**Hand-over after the visit: wall charger for private and company parking**

The customer fits charging points at houses and small offices. They want a wall-mounted 22 kW AC car charger with its own fixed cable and a Type 2 connector. They plan on 20,000 a year. It is a mid-priced product: it hangs beside a front door and must look the part, but every euro is argued over.

**Supply and car**
- 230/400 V three-phase, 50 Hz, 32 A. The connector follows IEC 62196-2.
- The installer sets the current limit, from 6 to 32 A. Leakage of 30 mA AC or 6 mA DC must cut the supply.
- Drivers start a charge from a phone app. They want to end it at the car with one thumb, under 10 N, and to find the car's inlet in the dark. The charger's state must show from outside.
- At least 6.5 m of cable must reach out of the box.

**On the wall**
- The box stays within 380 × 240 × 85 mm. Everything with its cable stays under 8 kg.
- Installers use 5 mm screws in 8 mm plugs. The supply cable, 5 × 6 mm² and 16 mm across, comes either out of the wall or up along it. Cable entries are M25 to EN 62444.
- An electrician must be able to open it without taking it off the wall. Nobody may reach live parts without tools.

**Use and abuse**
- Outdoors, −25 to +40 °C, IP54, IK10.
- Cable and connector need a tidy place to hang. That place must carry 100 N, coil and a tug together. The parked connector must stay put under a 20 N knock and come away with less than 100 N.
- Connectors get left on the drive. Ours must survive a car wheel at 5 kN.

# The design

## What the brief really loads

- **Current.** √3 × 400 V × 32 A = 22.2 kW. Terminals, board copper, relays, cores and contacts all carry 32 A for hours. I budget 15 W of loss in the box.
- **Water and blows.** The seal must survive a 20 J blow (IK10) on the front.
- **Wall.** 8 kg is 78 N. The lower screw's slot is upright, so the upper two carry it all, 39 N each. An 8 mm plug in sound masonry holds several times that, so three 5 mm screws are enough for the box.
- **Parking place.** It carries 100 N, well out from the wall.
- **Connector.** It sees 5 kN from a wheel, water and daily plugging.

## Separate the seal from the looks

| Enclosure | At the brief's limits | Verdict |
|---|---|---|
| Cast aluminium box | 0.29 m² of 3 mm wall weighs 2.3 kg; with 3.4 kg of cable, 2.3 kg is left | Feasible, but blocks radio and puts earthed metal all round the mains parts |
| One plastic box with a visible, sealed front | Same wall, about 1 kg | Blows and trim openings land on the part that seals |
| Sealed plastic tub behind a loose aluminium cover | One more large piece | Chosen |

The housing is a 162 × 244 mm tub on a 3 mm back. A clear lid closes it with ten M3 screws. Bosses stop the lid 2.8 mm above the rim, so a 4 mm sponge gasket is squeezed by 30% however hard the screws are driven. The screw pattern is 2 mm off symmetry, so the lid fits only one way. All three wall screws stand outside the seal, in 5.5 × 8.5 mm slots that forgive a badly drilled hole.

The cover is a 2.4 mm extrusion with both ends sawn to a rake. It needs no seal, so it can have windows: 16 × 64 mm for the aerial, hidden under a plastic strip, and a slot for the status light. Polycarbonate grows about 0.4 mm more than aluminium over 300 mm and 30 K; the housing has 0.6 mm of end play for this. At the 72 °C expected inside on a hot day, 52 K above a 20 °C workshop, it could need 0.7 mm; the play must grow unless the housing proves cooler.

## Getting 15 W out of a sealed tub

A fan would need openings and filters. Instead, the lid has a raised 152 × 196 mm panel that ends 0.5 mm behind the cover. That air gap costs 0.0005 / (0.026 × 0.029) = 0.66 K/W. A flat lid would leave 6.1 mm, or about 8.1 K/W over the same area. The price is that a hard blow pushes the cover on to the panel. The lid's share of the 20 J has to be worked out, and lid or cover thickened if it's too much. Outside air also rises between tub and cover through 36 slots in the rear flanks. I estimate 2.1 K/W in all, so 15 W makes the inside about 32 K warmer. This is still to be measured.

## One supply entry for two kinds of wall

A rear hole plus a bottom hole means that one is always blanked off. A rear entry also needs a bend inside: 64 mm radius plus half a cable is 72 mm of the permitted 85 mm depth. So the housing has a duct in its back, 36 mm wide and 37 mm deep, open to the wall and downwards. A buried cable bends as it leaves the wall; a surface cable enters through a knock-out in the bottom cap. Both run straight up through the same 25.3 mm hole, grommet and clamp, with 72 mm free before the terminal. The clamp's 14.6 mm bed bites on a 16 mm sheath.

## Switching and sensing

Four relays, one for each phase and neutral, sit on the power board with the terminals, current transformers and leakage sensor. Earth is never switched and passes outside the leakage sensor. The controller, with radio, current selector and status light, stands 40 mm above on standoffs, close to the cover's windows. The model has only its bare board so far; thermistors and the connector's LED are missing too.

## Where the connector sleeps

A parking socket in the box would take a cup 65 mm across and about 40 mm deep out of the sealed room, and the coil would pull on the box. A separate holster has its own three screws and can go on either side. Its saddle is about 75 mm deep, room for four 16 mm strands side by side. The model draws three turns, about 5 m; the full 7.5 m makes about five, so some lie in a second layer, held in by a head 53 mm higher than the saddle. With 100 N at the outer end, the top screw, 71 mm above the body's lower edge, sees 100 × 75 / 71 = 106 N of pull.

To hold the connector, a moulded tongue 2.5 mm thick and 20 mm long, bent 1.9 mm, strains by 1.5 × 2.5 × 1.9 / 20² = 1.8% at every visit, and it creeps if preloaded. A bent steel strip, 9 × 0.8 mm, keeps its preload. Its two teeth snap 1.9 mm into the side slots that the nose already has for the car's lock. I estimate 40 N to free it, 31 to 77 N as friction varies.

## A handle that meets a wheel

An overmoulded handle would bury the switch board and clamp in hot plastic. I use two glass-filled shells with 2.8 mm walls and six 1.6 mm cross ribs, joined by screws and a glued lap. The nose's flange sits in a groove of both shells.

Each power socket has 15.7 mm² at its slit fingers (7.8 mm outside, 6.2 mm inside, four 0.6 mm slits), so 32 A gives 2.0 A/mm². The earth socket stands 3 mm further forward, so earth makes first and breaks last. O-rings squeezed by about 20% seal the sockets. A retainer behind their shoulders takes the plugging force.

The thumb button travels 1.3 mm: 0.5 free, 0.25 for the switch, 0.55 in a soft tip. Then its skirt lands, so a hard thumb doesn't crush the switch. A rubber dome returns the button and keeps water out. A clear rod carries light from the switch board to the front.

## Materials and processes at 20,000 a year

| Pieces | Material | Process | What it asks of the shape |
|---|---|---|---|
| Housing, lid, caps | PC V0 | Injection moulding | Draft, cored bosses; a slide for the housing's entries |
| Front cover | Aluminium 6063-T6 | Extrude, saw, mill, tap, anodise | Constant section, open screw ports |
| Shells, nose, retainer, clamps | PA6-GF30 V0 | Injection moulding | Parting at the seam, radii at rib feet |
| Holster and socket | ASA | Injection moulding, then welding | Open underside |
| Holster spring | Stainless spring steel 301 | Shear, form, tumble | 3.2 mm inside bend radius |
| Sockets | Phosphor bronze | Turn, bore, slit, silver-plate | Room for tools behind the contact land |
| Light guide, lens, button | PC | Injection moulding | Polished faces on guide and lens |
| Front strip; gasket | PC; silicone foam | Die cutting | Flat sheet |
| Button seal and tip | Silicone | Rubber moulding | Flash kept off sealing faces |
| Collar, gland ring | TPE | Injection moulding | Small undercuts only |
| Three circuit boards | FR4 | Etch, place, solder | Slots for the relays' flat pins |

**Bought:** 7.5 m cable, gland, grommets, vent, relays, sensors, supply module, terminals, switch, O-rings, inserts, standoffs, earth connectors and screws.

## Order of assembly

1. Thread tail collar and retainer on the cable, crimp the sockets, fit O-rings, load the nose, bond the lens, fix the retainer.
2. Fit button, seal, tip and switch board in the upper shell. Lay nose, cable and collar in the lower one, clamp, glue and screw.
3. Fit inserts, gland, grommets and vent to the housing, then boards and cable. Test, and close the lid.
4. Bond strip and light guide into the cover; add earth lug and top cap.
5. On site, open the lid, screw the housing to the wall, connect the supply and close the lid. Hook the cover on, plug its earth coupler, and screw on the slotted bottom cap.
6. The holster comes with its spring shut inside. Hang it on its keyhole and drive two screws.

## Check against the brief

| Target | Verdict |
|---|---|
| 380 × 240 × 85 mm | Met: 338 × 211 × 73 mm |
| Under 8 kg | To be weighed; cable 3.4 kg, the rest estimated at 2 to 3.4 kg |
| 22 kW, 32 A | Missed at +40 °C, where heat may lower the current (see below); in cooler air to be tested: terminals, relays and charging cable are rated for 32 A or more |
| Type 2 face | Drawn to the standard; gauges and plugging force to be tested |
| 6 to 32 A setting, leakage trip | To be tested on finished boards |
| App start, visible state, light at the inlet | To be tested: app, radio range and brightness |
| 6.5 m of cable | Met: over 7 m outside the box |
| Wall screws, both supply routes, M25 | Met: 5.5 mm slots, one duct for both routes, 25.3 mm holes |
| Opens on the wall, tools needed | Met: bottom cap, cover, then lid |
| IP54, IK10, −25 to +40 °C | To be tested |
| Holster 100 N | To be tested; 106 N on the top screw |
| Parked connector, 20 to 100 N | To be tested; estimate 31 to 77 N |
| Wheel, 5 kN | To be tested |
| Button under 10 N | To be tested; the switch takes 5 N, the dome adds to it |
| Mid-priced | Not costed |

**Weak spots still open:**
- The radii where the tub meets the rear flanks make a 5.6 mm section that may show sink. A mould-filling study must settle whether they have to shrink.
- The glued handle can't be rewired; a damaged connector means a new cable set. The customer has yet to be asked about this.

## Full current at +40 °C

On hot days and in sun, thermistors lower the current, so the 32 A that the brief asks for is missed at +40 °C, when the air inside reaches an estimated 72 °C even in shade. The manual asks for a supply cable rated for 90 °C, because common PVC is good for only 70 °C. Which parts get too hot, and whether 90 °C is enough for the supply cable, has to be worked out in a run at 32 A, in +40 °C and sun. Before release, those parts must give way to dearer ones rated for that heat, and the run must be passed. The model still has the present parts, not the dearer ones.

design.py (build123d, millimetres) builds the pieces and their assembly, and ends with product, the parts list, where each made piece names the folder of its shop programs. Its other words: bodies: what moves as one, the first standing still; joins: how the copies of a body hold; joints: a tree, each at 0 in the pose drawn; holds_by: the pair that keeps a setting, or hand, or load; stops: copies that meet at the end of a range; followers: pushed along until they touch; cables: drawn only; order: each copy with the way it comes from, and how far; show: about six seconds of the product at work; stands: false if it is held, hung or bolted down; mounted: what a wall, door or bench holds; comes_out: pulls right out; hosted: borne by the machine named in part_of; bends: pressed aside as the other moves; in_place: wound, tied or threaded where it sits; carries: the load of its use; yearly: how many are made in a year; spec: the ratings, loads, sizes and flows of such a product; tools: tool points with their payload. Part 1 of 2:

FILE: design.py
"""Wall-mounted 22 kW AC vehicle charger with tethered Type 2 connector and holster."""
from functools import cache
from math import copysign, radians, sqrt, tan

from build123d import *


DRAFT, SHUT_OFF = 0.6, 3  # walls lean by SHUT_OFF where the mould's halves meet along them
LEAN = tan(radians(DRAFT))
PILOT, CLEAR, BOSS = 2.4, 3.4, 6.4  # for 2.9 tapping screws
WALL_HOLE, CABLE_D = 5.5, 16
COVE, ROOT = 1.5, 0.7  # inside radii of the mouldings: between walls, and at the foot of ribs and bosses

# Enclosure: x to the right, y up, z out of the wall
MOUNT_HEIGHT = 428
WIDTH, HEIGHT, DEPTH, RAKE, CORNER = 211, 338, 73, 31, 14  # both ends rise by RAKE from wall to front
SLOPE, BACK_TOP = RAKE / DEPTH, HEIGHT - RAKE
BACK_HALF, SEAM, WALL, SKIN = 64, 34, 3, 2.4
TUB_W, TUB_H, TUB_R, TUB_LOW, RIM = 162, 244, 10, 42, 2.4  # sealed room
TUB_MID = (0, TUB_LOW + TUB_H / 2)
LID_Z, LID_T, GASKET_W, GASKET_H, SQUEEZE = 62, 2.5, 4, 4, 0.3
RIM_Z = LID_Z - GASKET_H * (1 - SQUEEZE)
LID_X, LID_Y = 88, 129
PANEL_AT, PANEL_W, PANEL_H, PANEL_GAP = (0, 182), 152, 196, 0.5  # the lid's raised panel hands its heat to the cover
AIR_X, AIR_SPAN, AIR_W, AIR_H, AIR_PITCH, AIR_SLOTS = 92, 148, 15, 3, 6, 9  # air rises between tub and cover
LID_SCREWS = [(s * LID_X, TUB_MID[1] + y) for s in (-1, 1) for y in (-109, -37, 37, 111)] + [(0, TUB_MID[1] + s * LID_Y) for s in (-1, 1)]  # the lid fits one way
WALL_SCREWS, WALL_SLOT = [(-52, 295), (52, 295), (0, 20)], 3  # the slots take up drilling errors
HOOK_SPAN, HOOK_Z, HOOK_W, HOOK_H, HOOK_T, HOOK_PLAY = 50, 5.5, 24, 8, 3, 0.2
GUIDE_SPAN, SIDE_PLAY, END_PLAY, WALL_GAP = 160, 0.3, 0.6, 1.5  # the warm housing grows into the play; the caps clear a rough wall
PORT_X, PORT_Z, LUG_X, LUG_Z = 100.6, 52, 90, 27  # screws of the end caps
STRIP_LEFT, STRIP_NARROW, STRIP_WIDE, STRIP_STEP, STRIP_T, STRIP_PLAY = -77, 24, 33, 141, 1, 0.2
RECESS = STRIP_T + 0.25  # room for an elastic acrylic adhesive
LIGHT_AT, LIGHT_W, LIGHT_H = (-48.5, 54), 3, 24
AERIAL_AT, AERIAL_W, AERIAL_H = (-65, 215), 16, 64  # radio window under the strip
GLAND_X, GLAND_Z, GLAND_HOLE, GLAND_PANEL = -45, 35, 25.3, 2.85  # EN 62444 M25 x 1.5
SUPPLY_X, SUPPLY_Y, SUPPLY_Z, DUCT_W, DUCT_H, SUPPLY_BEND = 33, 70, 20, 36, 37, 64  # a duct in the back takes a buried or a surface cable
VENT_X, GROMMET_X, FEED_Z = 40, 16, 47
EARTH_X, EARTH_Y, EARTH_Z, EARTH_RIB_W, EARTH_RIB_T, COUPLER_AT, COUPLER_L = 98.6, 54, 40, 9, 4.8, (50, 34.5, 38), 30
CLAMPS = [(GLAND_X, 65, GLAND_Z), (SUPPLY_X, 88, SUPPLY_Z)]
CLAMP_SPAN, CLAMP_W, CLAMP_T, CLAMP_EAR, CLAMP_LIFT, BITE, SHEATH = 24, 10, 4.7, 3.5, 1, 0.7, 9  # the sheath ends SHEATH past a clamp

# Boards
POWER_Z, POWER_T, BOARD_T, STANDOFF = 8, 2, 1.6, 40
POWER_TOP = POWER_Z + POWER_T
CONTROL_Z = POWER_TOP + STANDOFF
POWER_OUTLINE = [(-67, 80), (6, 80), (6, 100), (53, 100), (53, 86), (67, 86), (67, 280), (-67, 280)]
CONTROL_OUTLINE = [(-76, 54), (-2, 54), (-2, 280), (-76, 280)]
STANDOFFS = [(x, y) for x in (-62, -8) for y in (85, 274)]
POWER_SCREWS = [(61, 92), (62, 274)]
POLE_PITCH, SIGNAL_PITCH, TERMINAL_X, TERMINAL_Y, WIRE_Z = 12.7, 5.08, 33, 179, 10
POLES_OUT = {n: -TERMINAL_X + (k - 2) * POLE_PITCH for k, n in enumerate(("L1", "L2", "L3", "N", "PE"))}
POLES_IN = {n: TERMINAL_X + (k - 2) * POLE_PITCH for k, n in enumerate(("PE", "L1", "L2", "L3", "N"))}
RELAYS, BLADE_X, BLADE_Y, SLOT_W, SLOT_L = [(-33 + 22 * k, 237) for k in range(4)], 5.5, -11, 1.6, 5  # slots take the flat 32 A pins
TRANSFORMERS = [(POLES_OUT[n], y) for n, y in (("L1", 154), ("L2", 142), ("L3", 154))]
SENSOR_AT, SENSOR_Z, MODULE_AT, TAB_AT, SIGNAL_AT = (GLAND_X, 103), 17, (31, 266), (0, 146), (-14, 97)
MODULE_PINS = [(MODULE_AT[0] + x, MODULE_AT[1] + y) for x, y in ((19.25, -1.5), (19.25, 9.25), (-19.25, 1.25), (-19.25, 9.25))]
LINKS = [(2, 112, 112), (2, 266, 254)]  # each lead's x and y on the power board, and its y on the control board

# Holster: x to the right, y into the wall, z up
HOLSTER_X, HOLSTER_HALF, HOLSTER_TAPER, UNDERSIDE = 416.5, 46, 2, 28
HEAD_TOP, HEAD_FRONT, HEAD_BACK, HEAD_R, BEVEL, SADDLE_TOP, SADDLE_R = 144, 101, 73, 17, 7, 91, 26
SOCKET_FROM_WALL, SOCKET_R, SOCKET_FLAT, SOCKET_DEPTH, SOCKET_WALL, SOCKET_COVE, FLARE = 71, 30, 22.8, 37, 2.5, 1.2, 3
CATCH_W, CATCH_T, CATCH_R, CATCH_PLAY = 9, 0.8, 3.2, 0.4
CATCH_SLOPE, CATCH_BITE, CATCH_TAIL, CATCH_FREE = 30, 4.8, 12.5, 4  # slope and lengths of a tooth's two faces, degrees of preload
CATCH_SPAN, CATCH_Z = 52.5, SOCKET_DEPTH + SOCKET_WALL + 3  # the spring lies on two ribs and bows between them
HOLSTER_SCREWS, KEYHOLE_Z, HOLSTER_BACK = [(-13, 33), (13, 33)], 74, 3.2

# Connector: x from the handle's front to the tail, z up. Face to IEC 62196-2, Type 2 female
WELL_D, WELL_FLAT, WELL_DEPTH, TUBE_SETBACK = 51.8, 18.9, 35.5, 8
POWER_PINS = {"PE": (0, 0), "L1": (-16, 0), "N": (16, 0), "L2": (-8, -13.9), "L3": (8, -13.9)}
SIGNAL_PINS = {"PP": (-8, 11.2), "CP": (8, 11.2)}
NOSE_L, NOSE_R, NOSE_FLAT, FLANGE, FLANGE_AT, FLANGE_T = 40, 29.7, 22.5, 2, 2.7, 3
FLOOR, LOCK_AT, LOCK_W, LOCK_L = WELL_DEPTH - NOSE_L, 11.5 - NOSE_L, 11, 9
LOCK_EDGE = Vector(NOSE_R - (FLANGE_AT - LOCK_AT + LOCK_L / 2) * LEAN, SOCKET_DEPTH - NOSE_L - LOCK_AT + LOCK_L / 2)  # where the parked nose hangs on a tooth
SEAT, RETAINER_AT, RETAINER_T, BARREL_END = FLOOR + WALL, 6.5, 2.5, 15
POWER = dict(tube=13.8, pin=6, drill=5.7, bore=5.87, relief=6.2, finger=7.8, seat=8.9, ring=(6.5, 1.5), lead_in=1.1, collar=10.8, barrel=6, wire=3.6, tip=-27.2, land=3, room=18, deep=19, slit=15)
EARTH_LEAD = 3  # earth makes first and breaks last
EARTH = POWER | dict(tip=POWER["tip"] - EARTH_LEAD, room=POWER["room"] + EARTH_LEAD, deep=POWER["deep"] + EARTH_LEAD)
SIGNAL = dict(tube=9.3, pin=3, drill=2.7, bore=2.87, relief=3.2, finger=4.3, seat=5.1, ring=(3.5, 1), lead_in=0.9, collar=6.8, barrel=2.3, wire=1.1, tip=-18, land=2, room=8.5, deep=11, slit=10)
SLIT_W, COLLAR_T, CRIMP_DEPTH = 0.6, 2, 9
LEAD_IN_ANGLE, LEAD_IN_R = 20, 0.2  # mouths of the O-rings' bores, to ISO 3601-2
RETAINER_SCREWS, TORCH_AT, TORCH_D = [(-18.6, -11), (18.6, -11), (-16.8, 13.5)], (16.5, 15.3), 4
HANDLE = [  # x, half width, top, bottom, half width at the crease, its drop under the top, flatness of the back
    (0, 35, 28, -35.5, 34.6, 22, 0), (15, 35, 28.5, -35, 34.6, 22.5, 0), (30, 34, 28.5, -32, 33.5, 22, 0),
    (45, 33, 28.5, -28, 32, 20, 0.05), (60, 30, 28, -23, 28, 14, 0.2), (75, 26, 27, -21.5, 20.5, 7, 0.6),
    (90, 24.5, 24.5, -23.5, 15.5, 3.5, 0.9), (105, 25, 21.5, -27.5, 14.5, 3, 1), (120, 24.5, 17, -31.5, 14.5, 3, 1),
    (135, 23, 10.5, -35, 14, 3, 1), (150, 20, 2.5, -37.5, 13, 3, 1), (165, 17.5, -6.5, -41.5, 12, 3, 1), (180, 15, -17.5, -47.5, 11, 3, 1)]
SHELL, KNEE, SPINE_R, BEND, TONGUE = 2.8, 70, 187, 28, 1.5
SHELL_SCREWS = [(x, s * y, z) for x, y, z in ((17, 24, 6), (116, 13.5, -3)) for s in (-1, 1)]  # z: where the bosses meet
RIB_T, RIBS = 1.6, [(28, 22, 18.5, 19), (47, 21.5, 18.5, 16), (69, 16, 18.5, 11), (93, 11, 9.5, 9.5), (105, 11, 9.5, 9.5), (126, 11, 10, 10)]  # x; half width, height and depth of its window
GRIP_X, KEY_X, KEY_T, NECK_D, COLLAR_L, COLLAR_BORE, SPIGOT_L = 80, 146, 2, 20, 21, CABLE_D - 0.6, 25
BUTTON_X, BUTTON_L, BUTTON_W, BUTTON_R, BUTTON_TOP, BUTTON_SEAT, STROKE = 47, 19, 23, 5, 28.5, 24, 0.25
THUMB_X, THUMB_L, THUMB_Z = BUTTON_X + 20, 28, BUTTON_TOP - 1.8
PLUG_BOARD_TOP, PLUG_BOARD_SCREWS, SWITCH_H = 14.8, [(28, 0), (69, 0)], 5
FREE_PLAY, MAT_T, MAT_SQUEEZE, DOME_H, PRELOAD = 0.5, 3, 0.25, 9.9, 0.4  # the dome holds the button FREE_PLAY off the switch
TIP_T, OVERTRAVEL, STEM_D = 2, 0.55, 2.5  # the soft tip gives by OVERTRAVEL, then the button's skirt lands on the mat
TRAVEL, TIP_AT = FREE_PLAY + STROKE + OVERTRAVEL, PLUG_BOARD_TOP + SWITCH_H + FREE_PLAY
PLUG_OUTLINE = [(22.5, -20), (45, -20), (74, -13), (74, 13), (45, 20), (22.5, 20)]
PLUG_PINS = {n: (29, -16.5 + 2 * k) for k, n in enumerate(("PP", "PE", "AUX"))}  # socket under the plug board

ON_WALL = Pos(0, 0, MOUNT_HEIGHT) * Rot(90, 0, 0)
HOLSTER = Pos(HOLSTER_X, 0, MOUNT_HEIGHT)
SOCKET = Rot(-UNDERSIDE, 0, 0) * Pos(0, -SOCKET_FROM_WALL, 0) * Rot(0, 0, 180)
FACE = Plane.YZ.location
PLUG = HOLSTER * SOCKET * Plane((0, 0, SOCKET_DEPTH - NOSE_L), x_dir=(0, 0, -1), z_dir=(0, 1, 0)).location
TAIL = Pos(KNEE, 0, -SPINE_R) * Rot(0, BEND, 0) * Pos(0, 0, SPINE_R) * FACE
SUB, CUT, LOW = Mode.SUBTRACT, Mode.INTERSECT, (Align.CENTER, Align.CENTER, Align.MIN)


def level(z0, z1):
    return Plane((0, 0, z0), x_dir=(copysign(1, z1 - z0), 0, 0), z_dir=(0, 0, z1 - z0))


def peg(d, z0, z1, draft=DRAFT):
    """Round, d across at z0, drafted toward z1."""
    if not draft:
        return Solid.make_cylinder(d / 2, abs(z1 - z0), level(z0, z1))
    return Solid.make_cone(d / 2, d / 2 - abs(z1 - z0) * tan(radians(draft)), abs(z1 - z0), level(z0, z1))


def pad(w, h, r, z0, z1, draft=DRAFT):
    """Rectangular, w x h at z0, drafted toward z1."""
    with BuildPart() as p:
        with BuildSketch(level(z0, z1)):
            RectangleRounded(w, h, r) if r else Rectangle(w, h)
        extrude(amount=abs(z1 - z0), taper=draft)
    return p.part


def dee(r, flat, z0, z1, draft=DRAFT):
    """The Type 2 outline, flat up, drafted toward z1."""
    with BuildPart() as p:
        with BuildSketch(level(z0, z1)):
            Circle(r)
            with Locations((0, flat + r)):
                Rectangle(2 * r, 2 * r, mode=SUB)
        extrude(amount=abs(z1 - z0), taper=draft)
    return p.part


def prism(plane, points, reach=400):
    with BuildPart() as p:
        with BuildSketch(plane):
            Polygon(*points, align=None)
        extrude(amount=reach, both=True)
    return p.part


def turned(*points):
    with BuildPart() as p:
        with BuildSketch(Plane.XZ):
            Polygon(*points, align=None)
        revolve(axis=Axis.Z)
    return p.part


def hexagon(flats, z0, z1):
    with BuildPart() as p:
        with BuildSketch(level(z0, z1)):
            RegularPolygon(flats / 2, 6, major_radius=False)
        extrude(amount=abs(z1 - z0))
    return p.part


def corners(part, sense=-1):
    """A part's sharp inside (-1) or outside (1) edges."""
    normals, found = {}, ShapeList()
    for face in part.faces():
        for edge in face.edges():
            normal = face.normal_at(edge @ 0.5)
            if normal.cross(normals.setdefault(edge, normal)).dot(edge % 0.5) * sense > 0.5:
                found.append(edge)
    return found


def rounded(part, r, base=0):
    """The part with its outside edges rounded, but for those of its base."""
    return part.fillet(r, [e for e in corners(part, 1) if e.center().Z > base + 1])


# ---- Enclosure
def raked(y0, y1):
    """The layer between two raked planes that leave the wall at y0 and y1."""
    return prism(Plane.YZ, [(y + z * SLOPE, z) for y, z in ((y0, -60), (y1, -60), (y1, 140), (y0, 140))])


def downward(x, y, z):
    return Pos(x, y, z) * Rot(90, 0, 0)


BOTTOM_SEATS = [downward(s * x, z * SLOPE + 0.2, z) for x, z in ((PORT_X, PORT_Z), (LUG_X, LUG_Z)) for s in (-1, 1)]
TOP_SEATS = [Pos(s * PORT_X, BACK_TOP + PORT_Z * SLOPE - 0.2, PORT_Z) * Rot(-90, 0, 0) for s in (-1, 1)]
OUTLET, VENT, GROMMET = downward(GLAND_X, TUB_LOW, GLAND_Z), downward(VENT_X, TUB_LOW, FEED_Z), downward(GROMMET_X, TUB_LOW + 0.8, FEED_Z)
SUPPLY = downward(SUPPLY_X, SUPPLY_Y - SUPPLY_Z * LEAN, SUPPLY_Z)
ENTRIES = [(OUTLET, 36, GLAND_HOLE), (SUPPLY, GLAND_HOLE, GLAND_HOLE), (VENT, 14, 5), (GROMMET, 14, 8)]  # place, level seat, hole
BOND = Plane((EARTH_X, EARTH_Y, EARTH_Z), x_dir=(0, -1, 0), z_dir=(0, 0, -1)).location


@cache
def column(inset=0):
    """The enclosure's plan as an upright bar: round in front, chamfered behind."""
    half, back = WIDTH / 2 - inset, BACK_HALF - inset / 3
    side = [(back, inset), (half, SEAM - 2 + inset / 2), (half, DEPTH - inset)]
    with BuildPart() as p:
        add(prism(Plane.XZ, side + [(-x, z) for x, z in side[::-1]]))
        fillet(p.edges().filter_by(Axis.Y).group_by(Axis.Z)[-1], CORNER - inset)
    return p.part


def clamp_seat(drop):
    """Two bosses and a cradle under a cable that runs along y through the origin."""
    with BuildPart() as p:
        with Locations((0, -2.3), (0, 2.3)):
            add(pad(CLAMP_SPAN, 1.2 + 2 * drop * LEAN, 0, -drop, -2))
        with GridLocations(CLAMP_SPAN, 0, 2, 1):
            add(peg(BOSS + 2 * drop * LEAN, -drop, CLAMP_LIFT))
        Cylinder(CABLE_D / 2 - BITE, 20, rotation=(90, 0, 0), mode=SUB)
    return p.part


def tub_room():
    return Pos(TUB_MID) * pad(TUB_W - 2 * RIM, TUB_H - 2 * RIM, TUB_R - RIM, RIM_Z, -1)


def duct(wall=0, start=-SUPPLY_Y):
    heights = (0, DUCT_H + wall)
    side = [(DUCT_W / 2 + wall - z * tan(radians(SHUT_OFF)), z) for z in heights]
    with BuildPart() as p, Locations((SUPPLY_X, 0)):
        add(prism(Plane.XZ, side + [(-x, z) for x, z in side[::-1]]))
        add(prism(Plane.YZ, [(SUPPLY_Y + wall - z * LEAN, z) for z in heights] + [(start, z) for z in heights[::-1]]), mode=CUT)
        fillet([e for e in p.edges() if e.center().Z > 1 and e.center().Y > start + 1], RIM / 2 + wall)
    return p.part


def make_housing():
    grow, pocket = RIM_Z * LEAN, HOOK_Z + HOOK_T / 2 + HOOK_PLAY
    lobes = [Plane((x, y), x_dir=(x, 0, 0) if x else (0, y - TUB_MID[1], 0), z_dir=(0, 0, 1)).location for x, y in LID_SCREWS]
    with BuildPart() as trough:
        add(column())
        add(column(WALL), mode=SUB)
        fillet(corners(trough.part), COVE)
        split(bisect_by=Plane.XY.offset(SEAM), keep=Keep.BOTTOM)
    with BuildPart() as p:
        with Locations(TUB_MID):
            add(pad(TUB_W + 2 * grow, TUB_H + 2 * grow, TUB_R + grow, 0, RIM_Z))
        add(tub_room(), mode=SUB)
        with Locations(*lobes):  # the bosses stop the lid and set the gasket's squeeze
            add(peg(10.2, 0, LID_Z, 1))
            add(Pos(-4.2, 0) * pad(9.4, 9.6, 0, 0, LID_Z - 7.5, 1))
        add(duct(RIM, TUB_LOW + 1))
        add(column(), mode=CUT)
        add(trough.part)
        fillet(corners(p.part).filter_by_position(Axis.Z, 0, DUCT_H + 5), COVE)
        with Locations(*STANDOFFS, *POWER_SCREWS):
            add(peg(8.5, 0, POWER_Z))
        with Locations(*[(x, y) for x in (-TERMINAL_X, TERMINAL_X) for y in (TERMINAL_Y - 14, TERMINAL_Y + 14)]):  # rests under the board
            add(pad(5 * POLE_PITCH - 8, 2, 0, 0, POWER_Z))
        add([Pos(at) * clamp_seat(at[2]) for at in CLAMPS])
        with Locations((0, LUG_Z * SLOPE + 6)), GridLocations(2 * LUG_X, 0, 2, 1):
            add(pad(BOSS + 2 * LUG_Z * LEAN, 17, 0, 0, LUG_Z + BOSS / 2))
        with Locations((0, BACK_TOP - WALL)), GridLocations(HOOK_SPAN, 0, 2, 1):
            add(pad(HOOK_W + 1 + 2 * RIM, 2 * (HOOK_H + RIM), 0, 0, pocket + WALL))
        add(column(), mode=CUT)
        fillet(corners(p.part).filter_by_position(Axis.Z, 0, LUG_Z), ROOT)
        with Locations(TUB_MID), GridLocations(WIDTH - 2 * (SKIN + SIDE_PLAY) - 2, GUIDE_SPAN, 2, 2):  # guides inside the cover's edges
            add(pad(2, 20, 0, SEAM - 3, SEAM + 5, 1))
        add(raked(WALL, BACK_TOP - WALL - END_PLAY), mode=CUT)
        add(duct(), mode=SUB)
        with Locations(TUB_MID), GridLocations(2 * AIR_X, AIR_SPAN, 2, 2), GridLocations(0, AIR_PITCH, 1, AIR_SLOTS):
            add(pad(AIR_W, AIR_H + 0.2, 0, SEAM, 0), mode=SUB)
        with Locations(*lobes):
            add(peg(4, LID_Z, LID_Z - 7.5, 0), mode=SUB)
            add(Pos(-1.8, 0) * rounded(pad(9.8, 6.2, 2.5, 0, LID_Z - 10, 1), ROOT), mode=SUB)
        with Locations(*STANDOFFS, *POWER_SCREWS):
            add(peg(4, POWER_Z, WALL - 0.5, 0), mode=SUB)
        for x, y, z in CLAMPS:
            with Locations((x, y)), GridLocations(CLAMP_SPAN, 0, 2, 1):
                add([peg(PILOT + 0.1, z + CLAMP_LIFT, z - 10), peg(3.8, 0, z - 12)], mode=SUB)
        with BuildSketch():
            for x, y in WALL_SCREWS:
                with Locations((x, y)):
                    SlotCenterToCenter(WALL_SLOT, WALL_HOLE, rotation=0 if x else 90)
        extrude(amount=WALL, mode=SUB)
        with Locations((0, BACK_TOP - WALL)), GridLocations(HOOK_SPAN, 0, 2, 1):  # pockets for the top cap's hooks
            add(rounded(pad(HOOK_W + 1, 2 * HOOK_H, 0, 0, pocket), ROOT), mode=SUB)
        for place, seat, hole in ENTRIES:
            with Locations(place):
                add(peg(seat, 0, 2, 0), mode=SUB)
                add(peg(hole, 1, -4, 0), mode=SUB)
        with Locations(*BOTTOM_SEATS[2:]):
            add(peg(PILOT, 0, -16, 0), mode=SUB)
    return p.part


def rim_band(width, z0, z1, draft=0):
    """A ring that follows the middle of the housing's rim."""
    w, h, r = TUB_W - RIM, TUB_H - RIM, TUB_R - RIM / 2
    slim = width - 2 * abs(z1 - z0) * tan(radians(draft))
    with BuildPart() as p, Locations(TUB_MID):
        add(pad(w + width, h + width, r + width / 2, z0, z1, draft))
        add(pad(w - slim, h - slim, r - slim / 2, z1, z0, draft), mode=SUB)
    return p.part


def make_lid():
    top = DEPTH - SKIN - PANEL_GAP - LID_Z
    with BuildPart() as p:
        with Locations(TUB_MID):
            add(pad(2 * LID_X + 10, 2 * LID_Y + 8, 10, 0, LID_T, 2))
        add(rim_band(GASKET_W + 3, 0, -GASKET_H - 0.5, 1))
        add(rim_band(GASKET_W, -GASKET_H - 0.5, 0, 1), mode=SUB)
        with Locations(PANEL_AT):
            add(pad(PANEL_W, PANEL_H, 8, 0, top, 5))
            add(pad(PANEL_W - 2 * LID_T, PANEL_H - 2 * LID_T, 8 - LID_T, 0, top - LID_T, 5), mode=SUB)
        with Locations(*LID_SCREWS):
            Hole(1.8)
        with Locations(*[(x, y + 1) for x, y in WALL_SCREWS[:2]]):  # ways for the screwdriver
            Hole(5.5)
    return p.part


def make_gasket():  # closed-cell silicone sponge, soft enough not to bow the lid
    return rim_band(GASKET_W, 0, -GASKET_H)


def strip_outline(play, y0, y1):
    left, narrow, wide = STRIP_LEFT - play, STRIP_LEFT + STRIP_NARROW + play, STRIP_LEFT + STRIP_WIDE + play
    with BuildSketch() as s:
        Polygon((left, y0), (wide, y0), (wide, STRIP_STEP), (narrow, STRIP_STEP + wide - narrow), (narrow, y1), (left, y1), align=None)
        fillet(s.vertices().filter_by_position(Axis.Y, y0 + 1, y1 - 1), 6)
    return s.sketch


def cover_section():
    with BuildSketch() as s:
        RectangleRounded(WIDTH, 2 * DEPTH, CORNER)
        RectangleRounded(WIDTH - 2 * SKIN, 2 * (DEPTH - SKIN), CORNER - SKIN, mode=SUB)
        with Locations((0, SEAM + DEPTH)):
            Rectangle(2 * WIDTH, 2 * DEPTH, mode=CUT)
        with Locations((0, PORT_Z)):  # open screw ports
            with GridLocations(2 * PORT_X, 0, 2, 1):
                RectangleRounded(6.4, 6.4, 1)
                Circle(PILOT / 2, mode=SUB)
            Rectangle(2 * PORT_X, 1.3, mode=SUB)
        with Locations((WIDTH / 2 - SKIN - EARTH_RIB_W, EARTH_Z)):  # rib for the earth screw
            RectangleRounded(EARTH_RIB_W + 1, EARTH_RIB_T, 0.5, align=(Align.MIN, Align.MIN))
    return s.sketch


def make_front_cover():
    with BuildPart() as p:
        with BuildSketch(Plane.XZ):
            add(cover_section())
        extrude(amount=-HEIGHT)
        add(raked(WALL, BACK_TOP - WALL), mode=CUT)
        with BuildSketch(Plane.XY.offset(DEPTH)):
            add(strip_outline(STRIP_PLAY, 0, HEIGHT))
        extrude(amount=-RECESS, mode=SUB)
        with BuildSketch(Plane.XY.offset(DEPTH)):
            with Locations(AERIAL_AT):
                SlotOverall(AERIAL_H, AERIAL_W, rotation=90)
            with Locations(LIGHT_AT):
                SlotOverall(LIGHT_H + 2, LIGHT_W + 2, rotation=90)
        extrude(amount=-SKIN, mode=SUB)
        add(BOND * peg(4, 0, -EARTH_RIB_T, 0), mode=SUB)  # M4
    return p.part


def make_strip():
    with BuildPart() as p:
        with BuildSketch():
            add(strip_outline(0, RAKE + WALL + 0.3, HEIGHT - WALL - 0.7))
            with Locations(LIGHT_AT):
                SlotOverall(LIGHT_H, LIGHT_W, rotation=90, mode=SUB)
        extrude(amount=STRIP_T)
    return p.part


def make_light_guide():
    with BuildPart() as p:
        add(pad(12, LIGHT_H + 8, 2, 0, -1.6, 2))  # flange
        add(pad(LIGHT_W - 0.3, LIGHT_H - 0.4, 1.2, 0, SKIN, 1))
    return p.part


def end_cap(y, seats):
    with BuildPart() as p:
        add(column())
        add(raked(y, y + WALL), mode=CUT)
        split(bisect_by=Plane.XY.offset(WALL_GAP))
        with Locations(*seats):  # level seats for the screw heads
            add(peg(6.2, 0, -1.3, 0))
            add(peg(6.2, 0, 3, 0), mode=SUB)
            add(peg(CLEAR, 1, -6, 0), mode=SUB)
    return p.part


def make_top_cap():
    with BuildPart() as hook:
        add(pad(HOOK_W, HOOK_T, 0, -1, HOOK_H, 1))
        chamfer(hook.faces().sort_by(Axis.Z)[-1].edges(), 0.9)
    with BuildPart() as p:
        add(end_cap(BACK_TOP - WALL, TOP_SEATS))
        with Locations(downward(0, BACK_TOP - WALL + HOOK_Z * SLOPE, HOOK_Z)), GridLocations(HOOK_SPAN, 0, 2, 1):
            add(hook.part)
    return p.part


def knock_out():  # leaves a thin panel, which is cut out for a surface supply cable
    with BuildPart() as p:
        add(downward(SUPPLY_X, 0, 0) * pad(22, 2 * SUPPLY_Z + 22, 10, -20, 0, 1))
        add(raked(1.2, WALL + 1), mode=CUT)
    return p.part


def make_bottom_cap():
    recesses = [(32, 41, 102, 14), (-82, 48, 20, 14)]  # x, z, width, depth
    with BuildPart() as p:
        add(end_cap(0, BOTTOM_SEATS))
        for x, z, w, d in recesses:
            for more, y0, y1, mode in ((5, 1, 4 + WALL, Mode.ADD), (0, -1, 4, SUB)):
                with BuildPart(mode=mode):
                    add(downward(x, z * SLOPE, z) * pad(w + more, d + more, 4 + more / 2, 8, -16, 2))
                    add(raked(y0, y1), mode=CUT)
        add(OUTLET * peg(39, TUB_LOW, 0, 1), mode=SUB)
        add(downward(GLAND_X, 0, 0) * pad(CABLE_D + 1.5, 2 * GLAND_Z, 0, 0, -TUB_LOW, 1), mode=SUB)  # the cap slips on to the fitted cable
        add(knock_out(), mode=SUB)
    return p.part


def make_gland_ring():
    return turned((14, 19.2), (16.5, 19.2), (16.5, 21.2), (15.5, 22.4), (14, 22.4))


def make_cable_clamp():
    inner, top = CABLE_D / 2 - BITE, CLAMP_LIFT + CLAMP_EAR
    with BuildPart() as p:
        with BuildSketch(Plane.XZ):
            Circle(inner + CLAMP_T)
            Rectangle(2 * CLAMP_SPAN, 2 * top)
            Circle(inner, mode=SUB)
        extrude(amount=CLAMP_W, both=True)
        add(pad(CLAMP_SPAN + 9, CLAMP_W, 3, CLAMP_LIFT, CABLE_D, 1), mode=CUT)
        with GridLocations(CLAMP_SPAN, 0, 2, 1):
            Hole(CLEAR / 2)
            add(peg(6.2, CABLE_D, top), mode=SUB)
    return p.part


def board(outline, holes, thickness):
    with BuildPart() as p:
        with BuildSketch():
            Polygon(*outline, align=None)
            with Locations(*holes):
                Circle(1.6, mode=SUB)
        extrude(amount=thickness)
    return p.part


def make_power_board():
    poles = [(x, TERMINAL_Y) for x in (*POLES_IN.values(), *POLES_OUT.values())]
    blades = [(x + s * BLADE_X, y + BLADE_Y) for x, y in RELAYS for s in (-1, 1)]
    with BuildPart() as p:
        add(board(POWER_OUTLINE, STANDOFFS + POWER_SCREWS, POWER_T))
        with BuildSketch():
            with Locations(*poles, *blades, TAB_AT):
                SlotOverall(SLOT_L, SLOT_W, rotation=90)
            with Locations(*MODULE_PINS):
                Circle(0.75)
            with Locations(SIGNAL_AT), GridLocations(SIGNAL_PITCH, 0, 2, 1):
                Circle(0.65)
        extrude(amount=POWER_T, mode=SUB)
    return p.part


def make_control_board():
    return board(CONTROL_OUTLINE, STANDOFFS, BOARD_T)


def make_plug_board():
    return board(PLUG_OUTLINE, PLUG_BOARD_SCREWS, BOARD_T)


# ---- Holster
def arch(top, r, inset):
    slant = tan(radians(HOLSTER_TAPER))
    side = [(HOLSTER_HALF - inset - z * slant, z) for z in (-20 - inset, top - inset)]
    with BuildPart() as p:
        add(prism(Plane.XZ, side + [(-x, z) for x, z in side[::-1]]))
        fillet(p.edges().filter_by(Axis.Y).group_by(Axis.Z)[-1], r - inset)
    return p.part


def holster_back(z):
    return -HOLSTER_BACK - z * LEAN


@cache
def holster_form(inset=0):
    front, back = inset - HEAD_FRONT, -inset - HEAD_BACK
    with BuildPart() as head:
        add(arch(HEAD_TOP, HEAD_R, inset))
        add(prism(Plane.YZ, [(front, -30), (back, -30), (back - 3, 150), (front + 5, 150)]), mode=CUT)
        chamfer(head.faces().sort_by(Axis.Y)[0].edges().sort_by(Axis.Z)[1:], BEVEL - 0.6 * inset)
    with BuildPart() as p:
        add(arch(SADDLE_TOP, SADDLE_R, inset))
        add(prism(Plane.YZ, [(back - 8, -30), *[(inset and holster_back(z), z) for z in (-30, 100)], (back - 8, 100)]), mode=CUT)
        fillet(p.faces().sort_by(Axis.Y)[-1].edges().sort_by(Axis.Z)[1:], 7 - inset)
        add(prism(Plane.YZ, [(back - 9, -30), (back, -30), (back - 3, 150), (back - 9, 150)]))
        fillet(corners(p.part).filter_by_position(Axis.Z, 0, HEAD_TOP), COVE + inset)  # where the head stands on the saddle
        add(arch(HEAD_TOP, HEAD_R, inset), mode=CUT)
        add(head.part)
        if inset:  # these radii run on down both sides
            fillet(corners(p.part, 1).filter_by(Axis.X).filter_by_position(Axis.Z, 0, HEAD_TOP), COVE)
    return p.part


def make_holster():
    over_spring = Plane(SOCKET).offset(CATCH_Z + CATCH_T + CATCH_PLAY)
    beside_spring = spring_line().bounding_box().size.X + CATCH_T + 3 * CATCH_PLAY
    with BuildPart() as ribs, Locations((0, over_spring.origin.Y)):  # hold the spring down and in the middle
        with GridLocations(CATCH_SPAN, 0, 2, 1):
            add(pad(RIB_T + 0.4, CATCH_W + 5, 0, SADDLE_TOP, SADDLE_TOP - 30))
        split(bisect_by=over_spring)
        with GridLocations(beside_spring + 10, 0, 2, 1):
            add(pad(10, RIB_T + 0.4, 0, SADDLE_TOP, SADDLE_TOP - 30))
    with BuildPart() as p:
        add(holster_form())
        add(holster_form(WALL) - ribs.part, mode=SUB)
        split(bisect_by=Plane(SOCKET).offset(WALL))
        fillet(corners(p.part), ROOT)
        with BuildSketch(Plane.XZ):  # it hangs on the keyhole; the lower screws are driven through the socket
            with Locations(*HOLSTER_SCREWS):
                Circle(WALL_HOLE / 2)
            with Locations((0, KEYHOLE_Z - 5)):
                SlotCenterToCenter(10, WALL_HOLE, rotation=90)
            with Locations((0, KEYHOLE_Z - 10)):
                Circle(5.2)
        extrude(amount=6, mode=SUB)
    return p.part


def socket_notches():
    """Ways for the screwdriver and for the spring's legs."""
    return [*[Pos(x, -SOCKET_R) * pad(14, 18, 0, SOCKET_DEPTH + WALL, 2 * WALL, SHUT_OFF) for x, _ in HOLSTER_SCREWS],
            *[Pos(s * (CATCH_SPAN + RIB_T + 8) / 2, 0) * pad(8, CATCH_W + 3.4, 0, CATCH_Z, LOCK_EDGE.Y - CATCH_BITE - CATCH_TAIL, SHUT_OFF) for s in (-1, 1)]]


def socket_cup(wall=0):
    return rounded(dee(SOCKET_R + wall, SOCKET_FLAT + wall, 0, SOCKET_DEPTH + wall), SOCKET_COVE + wall)


def make_holster_socket():
    with BuildPart() as p:
        form = add(SOCKET.inverse() * holster_form())
        extrude(section(form, Plane.XY, mode=Mode.PRIVATE), amount=WALL, dir=(0, 0, 1), mode=CUT)
        add(socket_cup(SOCKET_WALL))
        fillet(corners(p.part), SOCKET_WALL)  # keeps the wall even behind the flare
        with Locations((0, -10)), GridLocations(78, 0, 2, 1):  # stiffening ribs
            add(pad(RIB_T, 60, 0, 1, WALL + 3))
        with GridLocations(CATCH_SPAN, 0, 2, 1):
            add(pad(RIB_T, CATCH_W + 3, 0, SOCKET_DEPTH + 1, CATCH_Z))
        add(Pos(0, -CATCH_W) * peg(3.6, SOCKET_DEPTH + 1, CATCH_Z))  # stub of the sprue, beside the spring
        fillet(corners(p.part), ROOT)
        add(socket_cup(), mode=SUB)
        add(dee(SOCKET_R + FLARE, SOCKET_FLAT + FLARE, 0, FLARE + 1, 45), mode=SUB)
        add(socket_notches(), mode=SUB)
    return p.part


def spring_line():
    """The middle of the strip, from one tip to the other."""
    slope = Vector(0, 1).rotate(Axis.Z, -CATCH_SLOPE)
    touch = LOCK_EDGE + Vector(slope.Y, -slope.X) * CATCH_T / 2
    crest, corner = touch - slope * CATCH_BITE, touch + slope * (CATCH_Z + CATCH_T / 2 - touch.Y) / slope.Y
    half = [crest + Vector(slope.X, -slope.Y) * CATCH_TAIL, crest, corner]
    with BuildLine(mode=Mode.PRIVATE) as line:
        FilletPolyline(*[(-v.X, v.Y) for v in half], *half[::-1], radius=CATCH_R + CATCH_T / 2)
    return line.wire()


def make_holster_spring():  # straddles the socket; its teeth snap 1.9 deep into the nose's side slots
    with BuildPart() as p:
        with BuildSketch(Plane.XZ):
            trace(spring_line().edges(), CATCH_T)
        extrude(amount=CATCH_W / 2, both=True)
    return p.part


# ---- Connector
def spine(x):
    return sqrt(SPINE_R ** 2 - max(x - KNEE, 0) ** 2) - SPINE_R


@cache
def under_spine(lift=0):
    """All that lies under the seam of the two shells."""
    with BuildPart() as p:
        with BuildSketch(Plane.XZ):
            with BuildLine():
                Polyline((200, spine(200) + lift), (200, -150), (-80, -150), (-80, lift), (KNEE, lift))
                TangentArc((KNEE, lift), (200, spine(200) + lift), tangent=(1, 0))
            make_face()
        extrude(amount=100, both=True)
    return p.part


@cache
def handle_form(side, inset=0):
    """The handle's upper (1) or lower (-1) body, which runs 3 past the seam."""
    wires = []
    for x, half, top, bottom, crease, drop, flat in HANDLE:
        mid, steep = spine(x), SPINE_R / (SPINE_R + spine(x))
        half, top, bottom, base = half - inset, top - inset * steep, bottom + inset * 1.05, mid - 3 * side
        if side > 0:
            crease, drop = crease - inset * (1 - 0.5 * flat), drop - inset * (1 - 0.85 * flat)
            lean, rise, run = crease * (0.1 + 0.9 * flat), drop * (2.5 - 0.5 * flat), crease * (2.5 - 1.5 * flat)
            points = [(x, crease, top - drop), (x, 0, top), (x, -crease, top - drop)]
            half += 0.03 * (half - crease)
            flanks = [Edge.make_bezier((x, s * half, base), (x, s * (half - 0.1), mid + (top - drop - mid) / 4), (x, s * crease, top - drop)) for s in (1, -1)]
        else:
            lean, rise, run, flanks = 1, 2 * (bottom - base), 2 * half, []
            points = [(x, half, base), (x, 0, bottom), (x, -half, base)]
        bow = Edge.make_spline(points, [(0, -lean, rise), (0, -run, 0), (0, -lean, -rise)], parameters=[0, 1, 2], scale=False)
        vault = Wire([*flanks[:1], bow, *flanks[1:]])
        if flanks and inset == SHELL:  # inside, the creases are rounded
            steps = [k / 16 for k in range(17)]
            vault = Edge.make_spline([vault @ t for t in steps], [vault % t * vault.length for t in (0, 1)], parameters=steps, scale=False)
        wires.append(Wire([Edge.make_line((x, -half, base), (x, half, base)), *vault.edges()]))
    return Solid.make_loft(wires)


def collar_key(play=0, bore=NECK_D - 0.6):
    """The rib of the shells that keys the tail collar and squeezes its neck."""
    with BuildPart() as p:
        with Locations((KEY_X, 0, spine(KEY_X))):
            add([pad(KEY_T + play, 60, 0, 0, z) for z in (30, -30)])
        add(TAIL * peg(bore, -50, 20, 0), mode=SUB)
    return p.part


def bulkhead(x0, x1):
    """A wall across the handle, drafted toward the seam."""
    return prism(Plane.XZ, [(x0 - abs(z) * LEAN, z) for z in (50, 0, -50)] + [(x1 + abs(z) * LEAN, z) for z in (-50, 0, 50)])


def cross_rib(x, half, high, deep):
    """Stiffens the handle against a car's wheel; cores and board pass through its window."""
    side = [(half - 1, high), (half, TONGUE), (half - 0.5, -deep / 3), (half / 2, -deep)]
    with BuildPart() as p, Locations((x, 0, spine(x))):
        add(Pos(0, 0, TONGUE) * bulkhead(-RIB_T / 2, RIB_T / 2))
        add(prism(Plane.YZ, side + [(-y, z) for y, z in side[::-1]], 5), mode=SUB)
    return p.part


def shell(side, features):
    """Half of the handle, with its ribs, the groove for the nose's flange, the collar's key, a lap from the one to the other, and the given bosses."""
    behind = FLANGE_AT + FLANGE_T
    with BuildPart() as room:
        add(handle_form(side, SHELL))
        add([bulkhead(-5, FLANGE_AT - 0.45), bulkhead(behind + 0.45, behind + 2.2), collar_key(), *[cross_rib(*rib) for rib in RIBS], features], mode=SUB)
        feet = corners(room.part, 1).filter_by_position(Axis.X, 0, KEY_X + KEY_T)
        fillet([e for e in feet if side * (e.center().Z - spine(e.center().X)) > -2.6], ROOT)  # all but the open edges beyond the seam
    with BuildPart() as lip:
        add(handle_form(1, SHELL / 2 - 0.1 * side))
        add(under_spine(TONGUE + 0.1 * side), mode=CUT)
        with Locations(((FLANGE_AT + KEY_X + KEY_T) / 2, 0)):
            Box(KEY_X + KEY_T + 0.3 * side, 100, 200, mode=CUT)
    with BuildPart() as p:
        add(handle_form(side))
        add(under_spine(), mode=SUB if side > 0 else CUT)
        add(lip.part, mode=SUB if side > 0 else Mode.ADD)
        split(bisect_by=Plane(TAIL), keep=Keep.BOTTOM)
        add([bulkhead(-5, 0.05), FACE * dee(NOSE_R + 0.15, NOSE_FLAT + 0.15, -1, 9, 0)], mode=SUB)
        add(FACE * dee(NOSE_R + FLANGE + 0.15, NOSE_FLAT + FLANGE + 0.15, FLANGE_AT - 0.1, behind + 0.1, 0), mode=SUB)
        add(room.part, mode=SUB)
    return p.part


def make_upper_shell():
    well = PLUG_BOARD_TOP + MAT_T * (1 - MAT_SQUEEZE)
    with BuildPart() as bosses:
        for x, y, z in SHELL_SCREWS + [(x, y, PLUG_BOARD_TOP) for x, y in PLUG_BOARD_SCREWS]:
            add(Pos(x, y) * peg(BOSS + 0.5, 32, z))
        with Locations((BUTTON_X, 0)):
            add(pad(BUTTON_L + 7.4, BUTTON_W + 7.4, BUTTON_R + 3.7, 32, well))
        with Locations((THUMB_X, 0)):  # a flat ceiling under the thumb rest
            add(pad(2 * (THUMB_X - BUTTON_X), 2 * BUTTON_W, 0, 32, THUMB_Z - SHELL))
    with BuildPart() as p:
        add(shell(1, bosses.part))
        add([Pos(x, y) * peg(PILOT + 0.1, z, z + 15) for x, y, z in SHELL_SCREWS], mode=SUB)
        with Locations(*PLUG_BOARD_SCREWS):
            add(peg(PILOT + 0.1, PLUG_BOARD_TOP, PLUG_BOARD_TOP + 9.5), mode=SUB)
        with Locations((BUTTON_X, 0)):
            add(rounded(pad(BUTTON_L + 4.2, BUTTON_W + 4.2, BUTTON_R + 2.1, well, BUTTON_SEAT), 0.4, well), mode=SUB)
            add(pad(BUTTON_L + 0.6, BUTTON_W + 0.6, BUTTON_R + 0.3, well, 32), mode=SUB)
        with BuildSketch(Plane.XY.offset(THUMB_Z)), Locations((THUMB_X, 0)):  # thumb rest
            Trapezoid(BUTTON_W - 3, THUMB_L, 84, rotation=-90)
        extrude(amount=3, mode=SUB)
    return p.part


def make_lower_shell():
    posts = [Pos(BUTTON_X, y) * pad(3, 5, 0, -30, PLUG_BOARD_TOP - BOARD_T - 0.1) for y in (-15, 15)]  # back the board under the button's seal
    with BuildPart() as bosses:
        for x, y, z in SHELL_SCREWS:
            add(Pos(x, y) * peg(9.8, z - 45, z))
        add(Pos(GRIP_X, 0) * Rot(0, 0, 90) * clamp_seat(30))
    with BuildPart() as p:
        add(posts)
        add(under_spine() - handle_form(-1, SHELL / 2), mode=SUB)
        add(shell(-1, bosses.part))
        with Locations(*SHELL_SCREWS):
            add(peg(8.6, -10, 0))
            add(peg(6.8, -45, -WALL), mode=SUB)
            Hole(CLEAR / 2, 2 * WALL)
        with Locations((GRIP_X, 0)), GridLocations(0, CLAMP_SPAN, 1, 2):
            add(peg(BOSS - 0.4, -1, CLAMP_LIFT))
            add(peg(PILOT + 0.1, CLAMP_LIFT, -15), mode=SUB)
    return p.part


CONTACTS = [(POWER, POWER_PINS.values()), (SIGNAL, SIGNAL_PINS.values())]
LOCKS = [Rot(0, 0, angle) * downward(0, out, LOCK_AT) for angle, out in ((0, NOSE_FLAT), (-90, NOSE_R), (90, NOSE_R))]


def nose_well():
    half_draft = WELL_DEPTH * LEAN / 2
    return dee(WELL_D / 2 + half_draft, WELL_FLAT + half_draft, -NOSE_L, FLOOR)


def contact_bore(c):
    """Its mouth is wider than the free O-ring, and closes on it along a cone with rounded edges."""
    r, throat, end = c["seat"] / 2, SEAT - c["lead_in"], TUBE_SETBACK - NOSE_L + 1.5
    with BuildPart() as p:
        add(peg(c["collar"] + 0.5, RETAINER_AT, SEAT))
        add(turned((0, SEAT), (r + c["lead_in"] * tan(radians(LEAD_IN_ANGLE)), SEAT), (r, throat), (r - (throat - end) * LEAN, end), (0, end)))
        fillet(p.edges().filter_by(GeomType.CIRCLE).filter_by_position(Axis.Z, FLOOR, 0).sort_by(SortBy.RADIUS)[:2], LEAD_IN_R)
    return p.part


def make_nose():
    tip = TUBE_SETBACK - NOSE_L
    with BuildPart() as p:
        add(dee(NOSE_R, NOSE_FLAT, FLANGE_AT, -NOSE_L))
        chamfer(p.faces().sort_by(Axis.Z)[0].edges(), 0.8)
        add(dee(NOSE_R + FLANGE, NOSE_FLAT + FLANGE, FLANGE_AT, FLANGE_AT + FLANGE_T))
        add(nose_well(), mode=SUB)
        add(dee(NOSE_R - WALL, NOSE_FLAT - WALL, FLANGE_AT + FLANGE_T, SEAT), mode=SUB)
        for c, places in CONTACTS:
            with Locations(*places):
                add(peg(c["tube"] + 0.2, FLOOR, tip))
                add(peg(c["collar"] + 2.8, SEAT, RETAINER_AT))  # barrier for creepage
                add(contact_bore(c), mode=SUB)
                Hole(c["pin"] / 2 + 0.3)
        with Locations(*RETAINER_SCREWS):
            add(peg(6, SEAT, RETAINER_AT))
            add(peg(PILOT + 0.1, RETAINER_AT, SEAT), mode=SUB)
        with Locations(TORCH_AT):
            Hole(TORCH_D / 2 + 0.05)
        with Locations(*LOCKS):  # a car locks from above, left or right
            add(pad(LOCK_W, LOCK_L, 0.5, -1, 5), mode=SUB)
    return p.part


def make_retainer():  # threaded on the cores and slid back while the contacts are crimped
    with BuildPart() as p:
        add(dee(NOSE_R - WALL, NOSE_FLAT - WALL, RETAINER_AT, RETAINER_AT + RETAINER_T))
        for c, places in CONTACTS:
            with Locations(*places):
                add(peg(c["collar"], RETAINER_AT, SEAT + COLLAR_T))
                add(peg(c["barrel"] + 0.7, RETAINER_AT + RETAINER_T, SEAT), mode=SUB)
        with Locations(*RETAINER_SCREWS):
            Hole(CLEAR / 2)
        with Locations(TORCH_AT):
            Hole(TORCH_D / 2 + 0.3)
    return p.part


def contact_profile(c):
    """Radius and height from the tip to the collar: spring fingers, O-ring groove, shoulder."""
    finger, land, (groove, cord) = c["finger"] / 2, c["seat"] / 2 - 0.1, c["ring"]
    z0, z1 = SEAT - 1.5 - cord, SEAT - 1
    return [(finger - 0.2, c["tip"]), (finger, c["tip"] + 0.2), (finger, z0 - 1.5), (land, z0 - 1), (land, z0), (groove / 2, z0), (groove / 2, z1),
            (land, z1), (land, SEAT), (c["collar"] / 2, SEAT)]


def contact(c):
    bore, barrel, wire, back, floor = c["bore"] / 2, c["barrel"] / 2, c["wire"] / 2, SEAT + COLLAR_T, c["tip"] + c["deep"]
    crimp = BARREL_END - CRIMP_DEPTH  # the barrel is drawn as it is before crimping
    drill, relief, land, room = c["drill"] / 2, c["relief"] / 2, c["tip"] + c["land"], c["tip"] + c["room"]
    with BuildPart() as p:  # four fingers press on the pin with a land under its size; behind the land the pin runs free
        add(turned(*contact_profile(c), (c["collar"] / 2, back), (barrel, back), (barrel, BARREL_END - 0.2), (barrel - 0.2, BARREL_END), (wire, BARREL_END),
                   (wire, crimp), (0, crimp - 0.6 * wire), (0, floor + 0.6 * drill), (drill, floor),
                   (drill, room), (relief, room - 0.2), (relief, land + 1), (bore, land), (bore, c["tip"] + 0.12 * bore), (1.12 * bore, c["tip"])))
        with Locations((0, 0, c["tip"])):
            for angle in (0, 90):
                Box(20, SLIT_W, c["slit"], rotation=(0, 0, angle), align=LOW, mode=SUB)
    return p.part


def make_power_contact():
    return contact(POWER)


def make_earth_contact():
    return contact(EARTH)


def make_signal_contact():
    return contact(SIGNAL)


def make_torch_lens():
    with BuildPart() as p:
        add([peg(TORCH_D, SEAT, FLOOR), peg(TORCH_D + 1.6, SEAT + 1.5, SEAT), peg(TORCH_D, SEAT + 1.5, PLUG_OUTLINE[0][0] - 0.5)])
    return p.part


def make_button():
    skirt = PLUG_BOARD_TOP + MAT_T + TRAVEL
    with BuildPart() as p:
        add(pad(BUTTON_L, BUTTON_W, BUTTON_R, BUTTON_SEAT, BUTTON_TOP, 1))
        fillet(p.faces().sort_by(Axis.Z)[-1].edges(), 1.2)
        add(pad(BUTTON_L + 3, BUTTON_W + 3, BUTTON_R + 1.5, skirt, BUTTON_SEAT, 1))  # skirt
        add(pad(BUTTON_L - 3.6, BUTTON_W - 3.6, BUTTON_R - 1.8, skirt, BUTTON_TOP - 2, 1), mode=SUB)
        add(peg(3.8, BUTTON_TOP - 2, PLUG_BOARD_TOP + DOME_H - PRELOAD))
        ledge, ceiling = corners(p.part).group_by(Axis.Z)
        fillet(ceiling, 1)
        fillet(ledge, 0.2)  # within the play of its guide
        add(peg(STEM_D, BUTTON_TOP - 2, TIP_AT + TIP_T))
    return p.part


def make_button_tip():  # stretched over the stem
    with BuildPart() as p:
        add(peg(4.4, TIP_T + 1.4, 0, 3))
        add(peg(STEM_D - 0.4, TIP_T + 1.4, TIP_T), mode=SUB)
    return p.part


def make_button_seal():  # squeezed between board and shell; its dome grips the button's stem and returns it
    with BuildPart() as p:
        add(pad(BUTTON_L + 8, BUTTON_W + 8, BUTTON_R + 4, 0, MAT_T, 1))
        add(peg(14.4, 0, DOME_H, 1))
        add(peg(12, 0, DOME_H - 0.6, 1), mode=SUB)
        Hole(1.05)
    return p.part


def collar_bore():
    """Stretches over the thinnest sheath."""
    return peg(COLLAR_BORE, -SPIGOT_L, COLLAR_L, 0.2)


def make_tail_collar():
    with BuildPart() as p:
        for z, size, r in ((0, 33, 14), (COLLAR_L, 24, 11)):
            with BuildSketch(Plane.XY.offset(z)):
                RectangleRounded(size, size, r)
        loft()
        add([peg(27.5, 0, -4, 0), peg(NECK_D + 3.5, 0, -SPIGOT_L, 0)])  # the spigot's shoulder fills the handle's mouth
        add(TAIL.inverse() * collar_key(0.2, NECK_D), mode=SUB)
        add(collar_bore(), mode=SUB)
    return p.part


# ---- Bought parts
def make_screw(d, length, head, height, point=0.8):
    with BuildPart() as p:
        add(turned((0, -length), (d / 2 - point * d / 2, -length), (d / 2, point * d - length), (d / 2, 0), (head / 2, 0), (head / 2, height / 2), (head / 3, height), (0, height)))
        with Locations((0, 0, height)):
            for angle in (0, 90):
                Box(d, d / 4, height, rotation=(0, 0, angle), mode=SUB)
    return p.part


def make_sleeve(outer, inner, z0, z1):
    return turned((inner / 2, z0), (outer / 2, z0), (outer / 2, z1), (inner / 2, z1))


def make_nut(flats, d, z0, z1):
    with BuildPart() as p:
        add(hexagon(flats, z0, z1))
        Hole(d / 2)
    return p.part


def make_gland():
    with BuildPart() as p:
        add([hexagon(30, 1, 7.2), hexagon(30, 8.2, 19.2)])
        add(turned((0, -9), (12.5, -9), (12.5, 1), (12.9, 1), (12.9, 8.2), (14.4, 8.2), (14.4, 22.5), (13, 27), (9.7, 30), (0, 30)))
        add(make_sleeve(21.6, 1, 7.2, 27), mode=SUB)
        Hole(8.9)
    return p.part


def make_membrane_grommet():
    lip, neck = CABLE_D / 2 - 0.5, GLAND_HOLE / 2 + 0.2
    return turned((10.5, 2), (15.5, 2), (15.5, 0), (neck, 0), (neck, -RIM), (14.5, -RIM), (10, -9), (lip, -9), (lip, -6), (10.5, -RIM))


def make_standoff():
    with BuildPart() as p:
        add(peg(6.49, 0, STANDOFF, 0))
        chamfer(p.edges().filter_by(GeomType.CIRCLE), 0.44)
        add(Rot(0, 0, 30) * hexagon(5.5, 0, STANDOFF), mode=CUT)
        add([peg(2.35, 0, -0.75, 0), peg(3, -0.75, -6, 0)])
        chamfer(p.edges().group_by(Axis.Z)[0], 0.3)
        add(peg(3, STANDOFF, STANDOFF - 6, 0), mode=SUB)
    return p.part


def make_terminal(poles, pitch, depth, height, wire, wire_z):
    with BuildPart() as p:
        Box(poles * pitch, depth, height, align=LOW)
        chamfer(p.edges().filter_by(Axis.X).group_by(Axis.Z)[-1], depth / 5)
        with GridLocations(pitch, 0, poles, 1):
            add(downward(0, 0, wire_z) * peg(wire, -depth / 5, depth, 0), mode=SUB)
            add(peg(0.55 * pitch, height, 0.8 * height, 0), mode=SUB)
    return p.part


def with_blades(body, places):
    with BuildPart() as p:
        add(body)
        with Locations(*places):
            add(pad(SLOT_W - 0.4, SLOT_L - 1, 0, 2, -POWER_T - 1.5, 0))
    return p.part


def make_signal_terminal():
    with BuildPart() as p:
        add(make_terminal(2, SIGNAL_PITCH, 7.6, 10, 2.6, 4))
        with GridLocations(SIGNAL_PITCH, 0, 2, 1):
            add(peg(1, 0, -3.8, 0))
    return p.part


def make_mains_terminal():
    """The housing, and one of its five brass cages."""
    block = with_blades(pad(8, 12, 0, 2, WIRE_Z + 6, 0), [(0, 0)])
    with BuildPart() as housing:
        add(make_terminal(5, POLE_PITCH, 20, 29, 6, WIRE_Z))
        with GridLocations(POLE_PITCH, 0, 5, 1):
            add(block, mode=SUB)
    with BuildPart() as cage:
        add(block)
        add(downward(0, 0, WIRE_Z) * peg(4.5, -4, 10, 0), mode=SUB)
    return housing.part, cage.part

def make_ring_sensor(width, thick, window, centre):
    with BuildPart() as p:
        Box(width, thick, centre + width / 2, align=LOW)
        fillet(p.edges().filter_by(Axis.Y).group_by(Axis.Z)[-1], width / 2 - 1)
        add(downward(0, 0, centre) * peg(window, -thick, thick, 0), mode=SUB)
    return p.part


def make_earth_lug():
    with BuildPart() as p:
        add([make_sleeve(8, 4.3, 0, 1.6), Pos(5, 0) * pad(5, 4, 0, 0.1, 1.6, 0), Pos(0, 0, 2.1) * FACE * make_sleeve(4.2, 2.6, 7, 14)])
    return p.part


def make_switch():
    with BuildPart() as p:
        Box(6, 6, 3.5, align=LOW)
        with GridLocations(0, 4.5, 1, 2):
            Box(9, 0.7, 0.3, align=LOW)
        add(peg(3.7, 3.5, 2.7 - STROKE, 0), mode=SUB)
    return p.part


# ---- Wiring
LOOPS = [  # the cable's run from the gland and three times round the holster
    (-45, -35, -211), (-34, -33, -318), (27, -28, -399), (123, -21, -418), (216, -14, -360), (273, -10, -248), (290, -10, -99), (305, -10, 24),
    (345, -10, 84), (412, -10, 99), (484, -10, 72), (551, -10, -20), (561, -12, -122), (506, -17, -207), (419, -23, -241), (318, -28, -210),
    (261, -28, -119), (257, -28, 8), (304, -28, 92), (403, -28, 110), (491, -28, 80), (548, -28, -8), (547, -30, -113), (497, -35, -188),
    (427, -41, -212), (340, -46, -180), (287, -46, -96), (288, -46, 18), (334, -46, 90), (423, -46, 124), (508, -46, 96), (565, -46, 18),
    (558, -48, -79), (497, -53, -155), (411, -59, -188), (320, -64, -152), (265, -64, -55), (275, -64, 58), (340, -64, 117), (435, -64, 136)]
